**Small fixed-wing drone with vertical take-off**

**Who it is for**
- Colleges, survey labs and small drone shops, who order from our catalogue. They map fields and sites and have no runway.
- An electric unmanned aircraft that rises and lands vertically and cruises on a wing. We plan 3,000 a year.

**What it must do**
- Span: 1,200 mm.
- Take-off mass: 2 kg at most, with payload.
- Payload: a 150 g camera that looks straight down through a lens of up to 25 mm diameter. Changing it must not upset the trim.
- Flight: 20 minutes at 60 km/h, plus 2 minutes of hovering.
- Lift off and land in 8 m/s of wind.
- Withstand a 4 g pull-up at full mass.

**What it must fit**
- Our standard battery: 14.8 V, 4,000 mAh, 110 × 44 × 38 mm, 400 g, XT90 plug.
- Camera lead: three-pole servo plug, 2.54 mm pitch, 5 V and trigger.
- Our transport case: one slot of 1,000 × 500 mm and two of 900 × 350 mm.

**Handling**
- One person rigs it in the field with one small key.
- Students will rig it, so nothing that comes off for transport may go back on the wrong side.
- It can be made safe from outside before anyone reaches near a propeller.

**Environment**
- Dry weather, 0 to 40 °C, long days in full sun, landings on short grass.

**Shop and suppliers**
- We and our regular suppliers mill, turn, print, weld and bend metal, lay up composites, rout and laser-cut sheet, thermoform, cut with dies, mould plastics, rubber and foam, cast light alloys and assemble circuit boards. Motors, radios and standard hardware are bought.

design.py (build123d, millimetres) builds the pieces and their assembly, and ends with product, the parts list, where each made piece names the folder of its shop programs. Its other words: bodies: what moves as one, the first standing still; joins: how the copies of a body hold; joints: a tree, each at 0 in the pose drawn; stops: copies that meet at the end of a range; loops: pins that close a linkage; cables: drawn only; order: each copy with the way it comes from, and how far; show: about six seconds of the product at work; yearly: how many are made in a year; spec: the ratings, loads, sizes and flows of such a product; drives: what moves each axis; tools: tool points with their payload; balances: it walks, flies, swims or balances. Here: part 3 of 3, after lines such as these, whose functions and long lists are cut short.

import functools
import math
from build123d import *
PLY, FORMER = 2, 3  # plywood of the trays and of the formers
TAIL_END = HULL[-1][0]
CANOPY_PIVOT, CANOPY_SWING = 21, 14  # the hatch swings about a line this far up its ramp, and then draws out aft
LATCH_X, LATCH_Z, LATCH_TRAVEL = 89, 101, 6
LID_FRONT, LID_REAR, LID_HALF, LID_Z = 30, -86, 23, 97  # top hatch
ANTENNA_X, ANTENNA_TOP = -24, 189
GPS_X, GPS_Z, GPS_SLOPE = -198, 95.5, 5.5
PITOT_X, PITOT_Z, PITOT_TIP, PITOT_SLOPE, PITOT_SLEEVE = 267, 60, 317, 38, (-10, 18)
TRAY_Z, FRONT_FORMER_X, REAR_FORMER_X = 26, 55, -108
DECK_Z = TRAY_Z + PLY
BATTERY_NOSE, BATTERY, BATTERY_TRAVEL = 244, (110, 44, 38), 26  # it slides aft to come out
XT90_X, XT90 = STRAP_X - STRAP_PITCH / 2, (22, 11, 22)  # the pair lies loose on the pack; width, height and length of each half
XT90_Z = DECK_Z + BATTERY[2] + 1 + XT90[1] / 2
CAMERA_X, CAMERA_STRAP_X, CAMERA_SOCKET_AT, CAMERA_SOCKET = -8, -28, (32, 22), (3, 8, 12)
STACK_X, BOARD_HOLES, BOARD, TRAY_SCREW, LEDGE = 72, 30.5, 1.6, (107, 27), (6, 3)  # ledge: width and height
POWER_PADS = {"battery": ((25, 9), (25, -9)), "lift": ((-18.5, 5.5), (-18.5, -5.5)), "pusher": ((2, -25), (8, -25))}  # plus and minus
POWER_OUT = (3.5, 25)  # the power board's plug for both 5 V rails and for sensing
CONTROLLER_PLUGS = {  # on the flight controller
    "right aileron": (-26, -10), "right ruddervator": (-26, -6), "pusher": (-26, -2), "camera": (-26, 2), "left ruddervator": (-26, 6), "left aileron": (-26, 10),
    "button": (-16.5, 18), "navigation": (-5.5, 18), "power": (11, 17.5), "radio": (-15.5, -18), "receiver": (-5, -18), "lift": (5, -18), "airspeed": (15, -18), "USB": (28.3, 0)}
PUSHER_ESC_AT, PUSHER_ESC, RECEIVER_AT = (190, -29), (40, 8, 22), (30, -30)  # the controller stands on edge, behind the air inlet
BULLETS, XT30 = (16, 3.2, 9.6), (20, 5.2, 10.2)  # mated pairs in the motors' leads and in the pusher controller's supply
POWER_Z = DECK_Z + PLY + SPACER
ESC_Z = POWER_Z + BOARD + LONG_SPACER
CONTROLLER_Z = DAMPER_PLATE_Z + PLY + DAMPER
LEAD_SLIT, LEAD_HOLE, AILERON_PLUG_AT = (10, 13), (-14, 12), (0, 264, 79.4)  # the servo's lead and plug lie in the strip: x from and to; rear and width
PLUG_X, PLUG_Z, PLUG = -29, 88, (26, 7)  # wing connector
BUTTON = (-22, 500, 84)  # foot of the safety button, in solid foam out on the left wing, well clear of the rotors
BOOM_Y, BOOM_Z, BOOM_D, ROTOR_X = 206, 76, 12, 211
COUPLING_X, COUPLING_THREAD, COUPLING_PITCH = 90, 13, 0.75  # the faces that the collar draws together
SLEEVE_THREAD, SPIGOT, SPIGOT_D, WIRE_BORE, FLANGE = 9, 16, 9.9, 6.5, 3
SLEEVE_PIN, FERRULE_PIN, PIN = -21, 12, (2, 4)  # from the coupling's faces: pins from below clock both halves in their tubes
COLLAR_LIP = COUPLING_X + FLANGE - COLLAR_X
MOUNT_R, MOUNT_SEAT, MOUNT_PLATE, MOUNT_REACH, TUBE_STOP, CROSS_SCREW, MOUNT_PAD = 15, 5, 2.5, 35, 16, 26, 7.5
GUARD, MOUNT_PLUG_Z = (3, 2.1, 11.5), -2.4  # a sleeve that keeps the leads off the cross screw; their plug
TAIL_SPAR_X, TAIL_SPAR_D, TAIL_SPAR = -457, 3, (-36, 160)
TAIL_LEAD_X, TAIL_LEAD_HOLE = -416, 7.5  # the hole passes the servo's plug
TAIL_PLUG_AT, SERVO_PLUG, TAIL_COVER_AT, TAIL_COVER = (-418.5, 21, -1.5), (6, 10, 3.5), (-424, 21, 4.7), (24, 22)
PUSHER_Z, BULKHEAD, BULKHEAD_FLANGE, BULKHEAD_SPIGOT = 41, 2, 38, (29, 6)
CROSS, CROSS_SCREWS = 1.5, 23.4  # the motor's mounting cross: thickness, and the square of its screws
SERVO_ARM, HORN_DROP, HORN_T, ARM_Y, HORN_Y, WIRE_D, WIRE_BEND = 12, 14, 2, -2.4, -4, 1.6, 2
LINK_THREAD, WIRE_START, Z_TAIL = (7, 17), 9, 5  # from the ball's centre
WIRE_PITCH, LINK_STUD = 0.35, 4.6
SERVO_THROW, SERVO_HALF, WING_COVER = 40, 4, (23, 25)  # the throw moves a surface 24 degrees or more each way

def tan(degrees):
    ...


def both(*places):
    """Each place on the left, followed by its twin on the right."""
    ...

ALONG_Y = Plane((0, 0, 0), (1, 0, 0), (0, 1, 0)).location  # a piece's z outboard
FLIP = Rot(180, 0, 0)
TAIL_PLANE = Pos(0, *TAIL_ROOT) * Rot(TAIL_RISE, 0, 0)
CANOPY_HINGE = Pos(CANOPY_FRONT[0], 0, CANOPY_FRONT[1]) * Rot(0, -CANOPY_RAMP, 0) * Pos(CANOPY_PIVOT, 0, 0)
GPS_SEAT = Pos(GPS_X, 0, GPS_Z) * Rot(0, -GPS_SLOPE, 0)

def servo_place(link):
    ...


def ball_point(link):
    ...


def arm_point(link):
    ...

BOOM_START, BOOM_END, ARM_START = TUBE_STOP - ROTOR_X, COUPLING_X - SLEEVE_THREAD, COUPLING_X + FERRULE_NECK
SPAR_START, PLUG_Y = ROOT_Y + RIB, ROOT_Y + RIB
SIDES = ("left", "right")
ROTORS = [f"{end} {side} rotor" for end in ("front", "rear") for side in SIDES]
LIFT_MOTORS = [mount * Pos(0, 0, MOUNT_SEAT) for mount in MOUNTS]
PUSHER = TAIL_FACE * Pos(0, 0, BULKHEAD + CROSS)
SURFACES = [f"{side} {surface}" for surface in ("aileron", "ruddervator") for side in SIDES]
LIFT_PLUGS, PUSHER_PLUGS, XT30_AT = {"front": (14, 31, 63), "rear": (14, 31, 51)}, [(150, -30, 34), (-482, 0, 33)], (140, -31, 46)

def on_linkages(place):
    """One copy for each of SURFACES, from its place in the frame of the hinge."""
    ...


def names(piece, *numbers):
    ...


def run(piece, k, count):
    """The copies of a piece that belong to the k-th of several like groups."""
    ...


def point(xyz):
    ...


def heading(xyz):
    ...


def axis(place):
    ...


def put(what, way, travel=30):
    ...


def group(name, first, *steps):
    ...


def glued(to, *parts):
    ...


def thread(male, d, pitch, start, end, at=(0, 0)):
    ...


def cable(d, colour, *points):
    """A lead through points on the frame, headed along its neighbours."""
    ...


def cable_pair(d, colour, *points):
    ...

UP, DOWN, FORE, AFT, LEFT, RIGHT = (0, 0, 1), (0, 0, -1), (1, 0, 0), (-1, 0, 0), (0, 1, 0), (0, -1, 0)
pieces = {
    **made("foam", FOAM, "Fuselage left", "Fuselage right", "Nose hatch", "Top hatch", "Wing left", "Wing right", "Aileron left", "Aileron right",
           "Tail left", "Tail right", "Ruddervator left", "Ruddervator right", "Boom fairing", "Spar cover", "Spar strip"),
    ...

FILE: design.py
# The wing screws go in dry and hold by a nylon patch on their thread, since that compound cracks ASA
for name in ("Aileron pushrod", "Tail pushrod"):
    pieces[name]["threads"] = [{"male": True, "d": WIRE_D, "pitch": WIRE_PITCH, "from": [WIRE_START, 0, 0], "to": [LINK_THREAD[1], 0, 0]}]
for name in ("Boom sleeve", "Boom sleeve right"):
    pieces[name]["threads"] = [thread(True, COUPLING_THREAD, COUPLING_PITCH, 0, -SLEEVE_THREAD)]
pieces["Boom collar"]["threads"] = [thread(False, COUPLING_THREAD, COUPLING_PITCH, 0, COLLAR_LIP - 2)]

bodies, joints, drives, loops = {"frame": []}, [], [], []
LEFT_HALF, RIGHT_HALF, HATCH_BUSHES = "Fuselage left-1", "Fuselage right-1", ["Front hatch bush-1", "Rear hatch bush-1"]
IN_THE_SEAM = ["Front former-1", "Rear former-1", "Tail former-1", "Battery tray-1", "Payload tray-1", "Camera window-1", "Hatch frame-1", "Latch case-1", "Pusher bulkhead-1"]
joins = [
    *glued(LEFT_HALF, RIGHT_HALF, *IN_THE_SEAM, "Fin cap-1", "GPS lid-1", "Pitot mount-1"),
    *glued(RIGHT_HALF, *IN_THE_SEAM),
    *glued("Pitot mount-1", "Pitot-1"), *glued("GPS lid-1", "Satellite receiver-1"),
    *glued("Payload tray-1", "Receiver-1", "Camera socket-1"), *glued("Battery tray-1", "Pusher controller-1"),  # by foam tape that peels off
    *([damper, held, "snap"] for damper in run("Damper", 0, 4) for held in ("Damper plate-1", "Flight controller-1")),
    *glued("Nose hatch-1", "Hatch rib-1", "Hatch tongue-1"),
    *glued("Top hatch-1", "Hatch plate-1", *HATCH_BUSHES), *glued("Wing left-1", "Safety button-1"),
    *([nut, "Hatch frame-1", "press"] for nut in names("Tee nut", 1, 2)),  # their prongs bite into the plywood, and aren't drawn
    *([nut, "Battery tray-1", "press"] for nut in names("Tray nut", 1, 2)),
    ["Battery plug-1", "Battery socket-1", "press"],  # plugs hold by their sprung contacts and come apart by hand, the wings' and the arms' too
    *([strap, held, "tie"] for strap in names("Battery strap", 1, 2) for held in ("Battery-1", "Battery tray-1")),  # hook and loop
    ["Camera strap-1", "Payload tray-1", "tie"],
]

# Lift rotors and pusher: direct drive, 13,500 rpm at full throttle. A lift rotor then gives 10 N on 16 A, and hovers at 9,000 rpm and 0.06 N m.
# The pusher gives 12 N at rest on 22 A. Its blades reach below the skid: it runs only in the air, is set level by hand for lift-off,
# and free-wheels for landing, so that the ground turns it aside unless a blade hangs nearly plumb.
LIFT_PROPELLERS = ["Lift propeller CW-1", "Lift propeller CCW-1", "Lift propeller CCW-2", "Lift propeller CW-2"]
for k, rotor in enumerate(ROTORS):
    bodies[rotor] = [f"Lift motor bell-{k + 1}", LIFT_PROPELLERS[k], *run("Propeller screw", k, 2)]
    joints.append({"name": rotor, "type": "hinge", "on": "frame", "moves": rotor, **axis(LIFT_MOTORS[k])})
    drives.append({"joint": rotor, "by": [f"Lift motor stator-{k + 1}", f"Lift motor bell-{k + 1}"], "rated": 0.09, "peak": 0.14, "speed": 81000})

bodies["pusher"] = ["Pusher motor bell-1", "Pusher propeller-1", "Pusher washer-1", "Spinner nut-1"]
joints.append({"name": "pusher", "type": "hinge", "on": "frame", "moves": "pusher", **axis(PUSHER * FLIP)})
drives.append({"joint": "pusher", "by": ["Pusher motor stator-1", "Pusher motor bell-1"], "rated": 0.12, "peak": 0.185, "speed": 81000})

# Control surfaces: servo arm, pushrod and horn make a four-bar.
FOAM_SURFACES = ["Aileron left-1", "Aileron right-1", "Ruddervator left-1", "Ruddervator right-1"]
FIXED_PANELS = ["Wing left-1", "Wing right-1", "Tail left-1", "Tail right-1"]
PUSHRODS = [*names("Aileron pushrod", 1, 2), *names("Tail pushrod", 1, 2)]
HINGE_STRIPS = [*names("Aileron hinge", 1, 2), *names("Ruddervator hinge", 1, 2)]
HINGE_LINES = on_linkages(lambda link: ALONG_Y)
linkage_steps = []
for k, surface in enumerate(SURFACES):
    n, servo, pushrod_body, line = k + 1, f"{surface} servo", f"{surface} pushrod", Plane(HINGE_LINES[k])
    strip = HINGE_STRIPS[k]
    bodies[surface] = [FOAM_SURFACES[k], f"Horn-{n}", f"Link ball-{n}", f"Link nut-{n}"]
    bodies[servo] = [f"Servo arm-{n}"]
    bodies[pushrod_body] = [PUSHRODS[k], f"Link socket-{n}"]
    joins += [*glued(FIXED_PANELS[k], f"Servo-{n}", strip), *glued(FOAM_SURFACES[k], f"Horn-{n}", strip),
              *glued(f"Link socket-{n}", PUSHRODS[k])]  # screwed to length, then held by thread-locking compound
    joints += [
        {"name": servo, "type": "hinge", "on": "frame", "moves": servo, **axis(on_linkages(servo_place)[k]), "range": [-SERVO_THROW, SERVO_THROW]},
        {"name": pushrod_body, "type": "hinge", "on": servo, "moves": pushrod_body, **axis(on_linkages(lambda link: Pos(arm_point(link)) * Pos(0, ARM_Y, 0) * ALONG_Y)[k])},
        {"name": surface, "type": "hinge", "on": "frame", "moves": surface, **axis(HINGE_LINES[k]), "flexes": strip}]
    loops.append({"between": [pushrod_body, surface], "type": "ball", **axis(on_linkages(lambda link: Pos(ball_point(link)) * ALONG_Y)[k])})
    drives.append({"joint": servo, "by": [f"Servo-{n}", f"Servo arm-{n}"], "rated": 0.1, "peak": 0.2, "speed": 500})
    below = line.y_dir * (1, -1)[k % 2]
    linkage_steps.append([
        put([f"Servo-{n}", f"Servo arm-{n}"], below),
        put(strip, -line.x_dir, 15),
        put(FOAM_SURFACES[k], -line.x_dir, 45), put(f"Horn-{n}", below, 10),
        put([f"Link ball-{n}", f"Link socket-{n}"], line.z_dir, 8), put(f"Link nut-{n}", -line.z_dir, 5),
        {"put": [PUSHRODS[k]], "in_place": "threaded"}])  # its Z-bend is hooked into the arm, and its link screwed to length and snapped onto the ball

bodies["latch"] = ["Latch bolt-1"]
joints.append({"name": "latch", "type": "slide", "on": "frame", "moves": "latch", "at": point((LATCH_X, 0, LATCH_Z)), "axis": heading(AFT), "range": [0, LATCH_TRAVEL],
               "holds_by": ["Latch bolt-1", "Latch case-1"]})  # the unit's own spring keeps it shut


def motor_parts(name, k):
    return [*(f"{name} {part}-{k + 1}" for part in ("base", "stator", "winding", "bell")), *run(f"{name} bearing", k, 2)]


def mount_steps(k, way):
    """A lift motor goes onto its mount, and the mount onto its tube, whose leads are then plugged to the motor's."""
    n = k + 1
    return [group(f"lift unit {n}", f"Motor mount-{n}", put(motor_parts("Lift motor", k), UP), put(run("Motor screw", k, 4), DOWN, 15)),
            put(f"@lift unit {n}", way, 40), put(f"Mount screw-{n}", UP), put(f"Mount nut-{n}", DOWN, 8), put(f"Motor connector-{n}", DOWN, 10)]


# Every fixed lead is laid with its plugs on while its way is still open: the fuselage's before the halves are glued, the boom's and
# the arm's before their pins go in, the wing's before its covers. Motors, servos and boards are plugged to them afterwards.
JOINERS = ["Main joiner-1", "Rear joiner-1"]
joins += [[joiner, f"{spar}-1", "glue"] for joiner, spar in zip(JOINERS, ("Main spar", "Rear spar"))]  # they come out with the left wing
outer_steps = []
for k, side in enumerate(SIDES):
    n, out, inward = k + 1, (LEFT, RIGHT)[k], (RIGHT, LEFT)[k]
    half, wing, rib, plate, tail = (f"{piece} {side}-1" for piece in ("Fuselage", "Wing", "Root rib", "Root plate", "Tail"))
    sleeve, ferrule = (f"Boom {piece}{('', ' right')[k]}-1" for piece in ("sleeve", "ferrule"))
    boom, arm, (boom_pin, arm_pin), (arm_guard, boom_guard) = f"Boom-{n}", f"Front arm-{n}", names("Coupling pin", n, n + 2), names("Lead guard", n, n + 2)
    spars, span = [f"Main spar-{n}", f"Rear spar-{n}"], Plane(both(TAIL_PLANE * ALONG_Y)[k]).z_dir
    joins += [
        *glued(half, plate, f"Foot cap-{n}", f"Tail cuff-{n}"), *glued(plate, f"Wing socket-{n}"),
        *glued(wing, rib, *spars, f"Spar cover-{n}", f"Spar strip-{n}", boom, f"Boom fairing-{n}"),
        *glued(rib, *spars, f"Wing plug-{n}"), [f"Wing insert-{n}", rib, "press"], [f"Wing plug-{n}", f"Wing socket-{n}", "press"], *glued(f"Boom saddle-{n}", *spars, boom),
        *glued(boom, f"Boom fairing-{n}", f"Boom socket-{n}", f"Boom ring-{n}", sleeve, boom_guard), *glued(arm, ferrule, arm_guard),
        *glued(sleeve, f"Arm socket-{n}", boom_pin), *glued(ferrule, f"Arm plug-{n}", arm_pin), [f"Arm plug-{n}", f"Arm socket-{n}", "press"],
        [tail, f"Tail spar-{n}", "overmould"], *glued(tail, f"Tail cuff-{n}"), *glued("Tail former-1", f"Tail spar-{n}"),
        *glued(f"Servo-{n}", f"Wing servo cover-{n}"), *glued(tail, f"Tail servo cover-{n}")]  # by tape that peels off
    outer_steps += [
        put(f"Foot cap-{n}", DOWN), put(f"Wing socket-{n}", out),
        group(f"{side} tail", tail, put(f"Tail spar-{n}", -span, 170),
              *linkage_steps[k + 2], put(f"Tail cuff-{n}", -span, 45)),
        put(f"@{side} tail", span, 50), *(put(f"{piece}-{n}", Plane(both(TAIL_PLANE)[k]).z_dir, 15) for piece in ("Tail connector", "Tail servo cover")),
        group(f"{side} wing", wing, put(spars, DOWN),
              group(f"{side} rib", rib, put(f"Wing insert-{n}", UP, 10), put(f"Wing plug-{n}", inward, 15)), put(f"@{side} rib", inward),
              *([put(JOINERS, inward, 160)] if side == "left" else []), put(f"Boom saddle-{n}", DOWN),
              group(f"{side} boom", boom, put(boom_guard, UP, 15), put(sleeve, FORE), put(f"Arm socket-{n}", FORE), put(boom_pin, DOWN, 8),
                    put(f"Boom socket-{n}", AFT, 290), put(f"Collar ring-{n}", FORE, 15)),
              put(f"@{side} boom", DOWN), *([put("Safety button-1", UP, 20)] if side == "left" else []), put([f"Spar cover-{n}", f"Spar strip-{n}"], DOWN), put(f"Boom fairing-{n}", DOWN),
              put(f"Boom ring-{n}", AFT, 80), *mount_steps(k + 2, AFT),
              *linkage_steps[k], put([f"Wing servo cover-{n}", f"Aileron connector-{n}"], DOWN, 5)),
        put(f"@{side} wing", out, (290, 170)[k]), put(f"Wing screw-{n}", DOWN, 15),
        group(f"{side} arm", ferrule, put(f"Arm plug-{n}", AFT), put(f"Boom collar-{n}", FORE, 40), put(arm, FORE), put(arm_pin, DOWN, 8), put(arm_guard, UP, 15),
              *mount_steps(k, FORE)),
        put(f"@{side} arm", FORE)]

order = [
    {"put": [LEFT_HALF]},
    put(["Front former-1", "Rear former-1", "Tail former-1", "Camera window-1", "Pusher bulkhead-1", "Pitot-1"], RIGHT, 70),
    put(["Latch case-1", "Latch bolt-1"], RIGHT),
    group("payload bay", "Payload tray-1", put(["Receiver-1", "Camera socket-1"], UP), {"put": ["Camera strap-1"], "in_place": "threaded"}),
    put("@payload bay", RIGHT, 80),
    group("battery bay", "Battery tray-1", put(names("Tray nut", 1, 2), DOWN, 10)), put("@battery bay", RIGHT, 100),
    group("hatch frame", "Hatch frame-1", put(names("Tee nut", 1, 2), DOWN, 10)), put("@hatch frame", RIGHT, 60),
    put(names("Motor connector", 5, 7, 10), RIGHT, 60), put(names("Motor connector", 6, 8), RIGHT),
    put(RIGHT_HALF, RIGHT, 80),
    put("Root plate left-1", LEFT), put("Root plate right-1", RIGHT),
    put("Fin cap-1", DOWN), put("Pitot mount-1", FORE, 70),
    group("navigation", "GPS lid-1", put("Satellite receiver-1", -Plane(GPS_SEAT).z_dir)), put("@navigation", Plane(GPS_SEAT).z_dir),
    group("boards", "Board tray-1", put(run("Stack screw", 0, 4), DOWN, 35), put(run("Spacer", 0, 4), UP), put("Power board-1", UP), put(run("Long spacer", 0, 4), UP),
          put("Lift controller-1", UP), put(run("Spacer", 1, 4), UP), put("Damper plate-1", UP), put(run("Board nut", 0, 4), UP, 10),
          put(run("Damper", 0, 4), UP, 10), put("Flight controller-1", UP, 10)),
    {"put": ["@boards"], "path": [heading(move) for move in ((9, 0, 0), (0, 0, 3), (58, 0, 0), (0, 0, 90))]}, put(names("Board screw", 1, 2), UP, 10),
    *({"put": [part], "path": [heading(move) for move in ((0, 15, 0), (0, 0, 90))]} for part in ("Pusher controller-1", "Motor connector-9", "Pusher connector-1")),
    *outer_steps,
    group("pusher unit", "Pusher cross-1", put(motor_parts("Pusher motor", 0), AFT), put(run("Pusher screw", 0, 4), FORE, 15)),
    put("@pusher unit", AFT), put(run("Cross screw", 0, 4), AFT, 40),
    group("top hatch", "Hatch plate-1", put("Telemetry radio-1", DOWN), put("Antenna nut-1", UP, 20), put("Top hatch-1", UP),
          put(HATCH_BUSHES, UP, 20)),
    put("@top hatch", UP, 40), put([*names("Thumb screw", 1, 2), "Antenna-1"], UP),
    put(LIFT_PROPELLERS, UP, 15), put(run("Propeller screw", 0, 8), UP, 15),
    put("Pusher propeller-1", AFT), put("Pusher washer-1", AFT), put("Spinner nut-1", AFT),
    {"put": ["Battery-1"], "path": [heading(move) for move in ((-BATTERY_TRAVEL, 0, 0), (0, 0, 100))]}, {"put": names("Battery strap", 1, 2), "in_place": "threaded"},
    group("battery lead", "Battery socket-1", put("Battery plug-1", FORE, 15)), put("@battery lead", UP, 50),  # plugged last, above the open hatch
    group("nose hatch", "Nose hatch-1", put("Hatch rib-1", AFT), put("Hatch tongue-1", DOWN, 8)),
    {"put": ["@nose hatch"], "turn": {"at": point(CANOPY_HINGE.position), "axis": heading(LEFT), "angle": CANOPY_SWING},
     "path": [heading(move) for move in ((-10, 0, 10 * tan(CANOPY_SWING)), (0, 0, 50))], "aside": {"Latch bolt-1": heading((-LATCH_TRAVEL, 0, 0))}},
]


def at_controller(plug):
    """A lead's way up from its plug on the flight controller."""
    x, y = CONTROLLER_PLUGS[plug]
    return [(STACK_X + x, y, CONTROLLER_Z + BOARD + rise) for rise in (0, 6)]


def at_power_board(pad, pole):
    x, y = POWER_PADS[pad][pole]
    return STACK_X + x, y, POWER_Z + BOARD


def ends(at, size):
    """The front and the rear of a plug that hangs in its lead."""
    return [(at[0] + way * size[0] / 2, *at[1:]) for way in (1, -1)]


def in_tail(x, s, n):
    return tuple((TAIL_PLANE * Pos(x, s, n)).position)


def in_mount(way, *points):
    """Points in the left front (1) or rear (-1) motor mount."""
    return [(way * (ROTOR_X + x), BOOM_Y + y, BOOM_Z + z) for x, y, z in points]


def to_motor(way):
    """Along the tube and past the guard of the cross screw to the plug in the mount."""
    return in_mount(way, (-70, 0, 0), (-CROSS_SCREW - 10, 2.7, 0), (-CROSS_SCREW, 3.2, 0), (-TUBE_STOP, 1, -0.6), (-BULLETS[0] / 2, 0, MOUNT_PLUG_Z))


# Supply rails:
#   14.8 V, battery through the XT90 plug (the hard disconnect) and the power board's shunts: 20 A in hover, 90 A peak.
#     70 A fuse, lift controller, 4 x 30 A: a three-phase lead to each lift motor (17 A peak) through wing connector, wing and boom.
#     25 A fuse, XT30 plug, pusher controller, 30 A: a three-phase lead down the tail cone to the pusher (22 A peak).
#   5 V, 4 A, the power board's servo converter: through the flight controller's headers to the four servos (0.7 A each at stall),
#     and through a resettable fuse to the camera (0.5 A).
#   5 V, 2 A, the power board's second converter: flight controller, satellite receiver, airspeed sensor, control receiver and telemetry radio.
#   3.3 V, 0.6 A, the flight controller's regulator, also fed by its USB socket: processor, gyros, barometer and safety button.
#   The safety button and the radio's disarm switch stop all five motors through the controllers' signal leads.
#   The pack has no cut-off, which would drop the aircraft: the flight controller reads its voltage, and lands it at 14 V.
# A bundle is drawn as one cable, without its spare length and its plug at the boards
MAIN, LIFT_SUPPLY, PUSHER_SUPPLY = 5, 4, 2.2  # diameters: 6, 4 and 1.5 mm2
CORE, PHASES, PUSHER_PHASES, SIGNAL, SERVO_LEAD = 1.4, 3, 3.6, 1.6, 1.4  # 20, 3 x 20 and 3 x 18 AWG in PTFE, 28 and 26 AWG
POLES = {"rear": PLUG_X - 8, "front": PLUG_X, "button": PLUG_X + 5, "servo": PLUG_X + 8}
SOCKET_BACK, PLUG_BACK, ESC_TOP = PLUG_Y - 12, PLUG_Y + 8, ESC_Z + BOARD
PUSHER_ESC_BACK, SLIT_X, AILERON_PLUG_Y = PUSHER_ESC_AT[0] - PUSHER_ESC[0] / 2, sum(LEAD_SLIT) / 2, AILERON_PLUG_AT[1]
cables = []
for pole, (side, colour) in enumerate(((1, "red"), (-1, "black"))):
    pin_y, link, (front, rear) = side * XT90[0] / 4, at_power_board("lift", pole), ends((*XT30_AT[:2], XT30_AT[2] + side * 2.5), XT30)
    pad = at_power_board("pusher", pole)
    cables += [
        cable(MAIN, colour, (BATTERY_NOSE - 12, side * BATTERY[1] / 2, 55), (223, side * 28, 57), (206, side * 26.5, 68), (190, side * 12, XT90_Z), (XT90_X + XT90[2], pin_y, XT90_Z)),
        cable(MAIN, colour, (XT90_X - XT90[2], pin_y, XT90_Z), (117, side * 7, 68), (110, side * 9, 55), (102, side * 9, 44.5), at_power_board("battery", pole)),
        cable(LIFT_SUPPLY, colour, link, (*link[:2], ESC_Z)),
        cable(PUSHER_SUPPLY, colour, pad, (pad[0] + 2, -26, 42 + side * 2), (98, -29, rear[2]), rear),
        cable(PUSHER_SUPPLY, colour, front, (PUSHER_ESC_BACK, PUSHER_ESC_AT[1], front[2] - 2))]
for motor_end, pad_x, rise in (("front", 68, 54), ("rear", 60, 48)):
    (front, rear), pole = ends(LIFT_PLUGS[motor_end], BULLETS), POLES[motor_end]
    cables += [*cable_pair(PHASES, "black", (pad_x, 20.5, ESC_TOP), (pad_x - 5, 27, rise), (40, 31, front[2]), front),
               *cable_pair(PHASES, "black", rear, (pole + 16, 29, rear[2] + 1), (pole + 2, 26, 71), (pole, 27, 84), (pole, 37, PLUG_Z), (pole, SOCKET_BACK, PLUG_Z))]
for way in (1, -1):
    for y in (-CORE - 0.1, 0, CORE + 0.1):
        cables += cable_pair(CORE, "black", *in_mount(way, (BULLETS[0] / 2, 2 * y, MOUNT_PLUG_Z), (11.2, y, 0.5), (10.3, y, MOUNT_SEAT), (9.3, y, MOUNT_SEAT + 4.6)))
(NOSE_PLUG_FRONT, NOSE_PLUG_REAR), (TAIL_PLUG_FRONT, TAIL_PLUG_REAR) = (ends(at, BULLETS) for at in PUSHER_PLUGS)
cables += [
    *cable_pair(PHASES, "black", (POLES["front"], PLUG_BACK, PLUG_Z), (POLES["front"], 175, PLUG_Z), (-26.5, 195, 87.3), (-21, 203.5, 82.8), (-11, BOOM_Y, 77.5), (5, BOOM_Y, BOOM_Z),
                (COUPLING_X + SLEEVE_PIN + PIN[0] / 2, BOOM_Y, BOOM_Z)),
    *cable_pair(PHASES, "black", (COUPLING_X + FERRULE_PIN - PIN[0] / 2, BOOM_Y, BOOM_Z), (ARM_START + SPIGOT + 5, BOOM_Y, BOOM_Z), *to_motor(1)),
    *cable_pair(PHASES, "black", (POLES["rear"], PLUG_BACK, PLUG_Z), (-34, 175, PLUG_Z), (-32.5, 195, 87.3), (-36.5, 203.5, 82.8), (-46, BOOM_Y, 77.5), (-62, BOOM_Y, BOOM_Z), *to_motor(-1)),
    *cable_pair(SERVO_LEAD, "orange", (POLES["servo"], PLUG_BACK, PLUG_Z), (POLES["servo"], 165, PLUG_Z), (-14, 195, 89), (-13, 215, PLUG_Z), (-16, 245, 85), (-14, 259, 83.2),
                (-10, AILERON_PLUG_Y - 0.5, 81.1), (-SERVO_PLUG[1] / 2, AILERON_PLUG_Y, 80.8)),
    *cable_pair(SERVO_LEAD, "orange", (SERVO_PLUG[1] / 2, AILERON_PLUG_Y, 80.8), (10, 266, 80.6), (SLIT_X, 273, 80.6), (SLIT_X, 285, 80.6), (SLIT_X, 352, 80.6), (SLIT_X, 361.5, 82)),
    *cable_pair(SERVO_LEAD, "orange", *at_controller("left aileron"), (37, 16, 77), (12, 25, 78), (-10, 26, 79), (POLES["servo"], 34, 87), (POLES["servo"], SOCKET_BACK, PLUG_Z)),
    *cable_pair(SERVO_LEAD, "orange", *at_controller("left ruddervator"), (38, 9, 73), (24, 27, 72), (0, 35, 71), (-60, 33, 66), (REAR_FORMER_X, 20, 60), (-250, 16, 48), (-390, 10, 44),
                (-409, 9, 46), in_tail(TAIL_LEAD_X, -24, 0), in_tail(TAIL_LEAD_X, -12, 0), in_tail(TAIL_LEAD_X, 8, 0), in_tail(TAIL_LEAD_X - 0.5, TAIL_PLUG_AT[1] - SERVO_PLUG[1] / 2, 0)),
    *cable_pair(SERVO_LEAD, "orange", in_tail(TAIL_LEAD_X - 0.5, TAIL_PLUG_AT[1] + SERVO_PLUG[1] / 2, 0), in_tail(TAIL_LEAD_X, 35, 0)),
    cable(PUSHER_PHASES, "black", (PUSHER_ESC_BACK, PUSHER_ESC_AT[1], 34), NOSE_PLUG_FRONT),
    cable(PUSHER_PHASES, "black", NOSE_PLUG_REAR, (112, -34, 36), (80, -34, 38), (FRONT_FORMER_X, -33.5, 39), (20, -35, 38), (-55, -33, 37), (REAR_FORMER_X, -22, 40),
          (-150, -12, 36), (-300, -2, 32), (TAIL_SPAR_X, 0, 34), TAIL_PLUG_FRONT),
    cable(PUSHER_PHASES, "black", TAIL_PLUG_REAR, (TAIL_END + 6, 0, PUSHER_Z - 9.5), (TAIL_END - BULKHEAD - CROSS - 2, 0, PUSHER_Z - 9.5)),
    cable(SERVO_LEAD, "white", *at_controller("pusher"), (53, -4, 77), (80, -12, 79), (108, -30, 66), (140, -36, 56), (160, -33, 53), (PUSHER_ESC_BACK, PUSHER_ESC_AT[1], 49)),
    cable(SERVO_LEAD, "orange", *at_controller("camera"), (40, 2, 74), (33, 4, 68), (32, 17, 52), (*CAMERA_SOCKET_AT, DECK_Z + CAMERA_SOCKET[2])),
    cable(SIGNAL, "red", *at_controller("power"), (83, 23, 75), (82, 29, 68), (78, 27, 52), (STACK_X + POWER_OUT[0], POWER_OUT[1], POWER_Z + BOARD)),
    cable(SIGNAL, "white", *at_controller("lift"), (77, -23, 74), (78, -28, 67), (80, -26, 54), (82, -20.5, ESC_TOP)),
    cable(SIGNAL, "white", *at_controller("airspeed"), (94, -24, 74), (108, -35, 68), (140, -40, 60), (195, -37, 53), (216, -33, 49), (232, -28, 47), (246, -24, 46), (253, -15, 46),
          (252, -5, 49), (PITOT_X - 16, -2, PITOT_Z - 5)),
    cable(SIGNAL, "white", *at_controller("navigation"), (60, 20, 78), (40, 21, 81), (0, 21, 80), (-60, 21, 77), (REAR_FORMER_X, 8, 74), (-175, 2, 76), (GPS_X + 2, 0, GPS_Z - 7)),
    cable(SIGNAL, "white", *at_controller("button"), (48, 24, 76), (36, 26.5, 80), (12, 25.5, 82.3), (-12, 24, 83), (POLES["button"], 33, 87.5), (POLES["button"], SOCKET_BACK, PLUG_Z)),
    cable(SIGNAL, "white", (POLES["button"], PLUG_BACK, PLUG_Z), (POLES["button"], 120, 90.5), (-23, 165, 90.5), (BUTTON[0], 195, 89.5), (BUTTON[0], 215, 88.5), (BUTTON[0], 250, 86),
          (BUTTON[0], 420, 86), (BUTTON[0], BUTTON[1] - 3.4, 86)),
    cable(SIGNAL, "white", *at_controller("receiver"), (63, -24, 75), (52, -32, 67), (42, -35, 55), (36, -31, 42), (RECEIVER_AT[0] + 5, RECEIVER_AT[1], DECK_Z + 4)),
    cable(SIGNAL, "white", *at_controller("radio"), (49, -15, 78), (30, -10, 80), (-5, -5, 78), (-20, -3, 81), (ANTENNA_X, -2, LID_Z - PLY - 7)),
]

SPIN = dict(zip(ROTORS, (-1, 1, 1, -1)))
product = {
    "name": "VTOL aircraft, 1200 mm span",
    "yearly": 3000,
    "balances": True,
    "pieces": pieces, "bodies": bodies, "joins": joins, "joints": joints, "loops": loops, "drives": drives, "cables": cables, "order": order,
    "stops": [{"joint": "latch", "at": at, "between": ["Latch bolt-1", "Latch case-1"]} for at in (0, LATCH_TRAVEL)],
    "tools": [{"on": "Payload tray-1", "at": point((CAMERA_X, 0, DECK_Z)), "payload_kg": 0.15}],
    "show": [
        {"move": {f"{surface} servo": 35 * way for surface, way in zip(SURFACES, (1, 1, 1, -1))}, "seconds": 0.7},
        {"move": {f"{surface} servo": -35 * way for surface, way in zip(SURFACES, (1, 1, 1, -1))}, "seconds": 0.9},
        {"move": {**{rotor: 1440 * way for rotor, way in SPIN.items()}, **{f"{surface} servo": 0 for surface in SURFACES}}, "seconds": 1.6, "steady": True},
        {"move": {**{rotor: 2520 * way for rotor, way in SPIN.items()}, "pusher": 1080}, "seconds": 1.4, "steady": True},
        {"move": {"pusher": 2520, **{f"{surface} servo": 25 * way for surface, way in zip(SURFACES, (1, -1, 1, 1))}}, "seconds": 1.4, "steady": True}],
    "spec": {"grams": 1460, "volts": 14.8, "size": [None, 1200, None],
             "loads": [*({"on": f"Motor mount-{k + 1}", "newtons": 10, "way": heading(UP), "at": point(seat.position)} for k, seat in enumerate(LIFT_MOTORS)),
                       {"on": "Pusher cross-1", "newtons": 12, "way": heading(FORE), "at": point(PUSHER.position)}]},
}
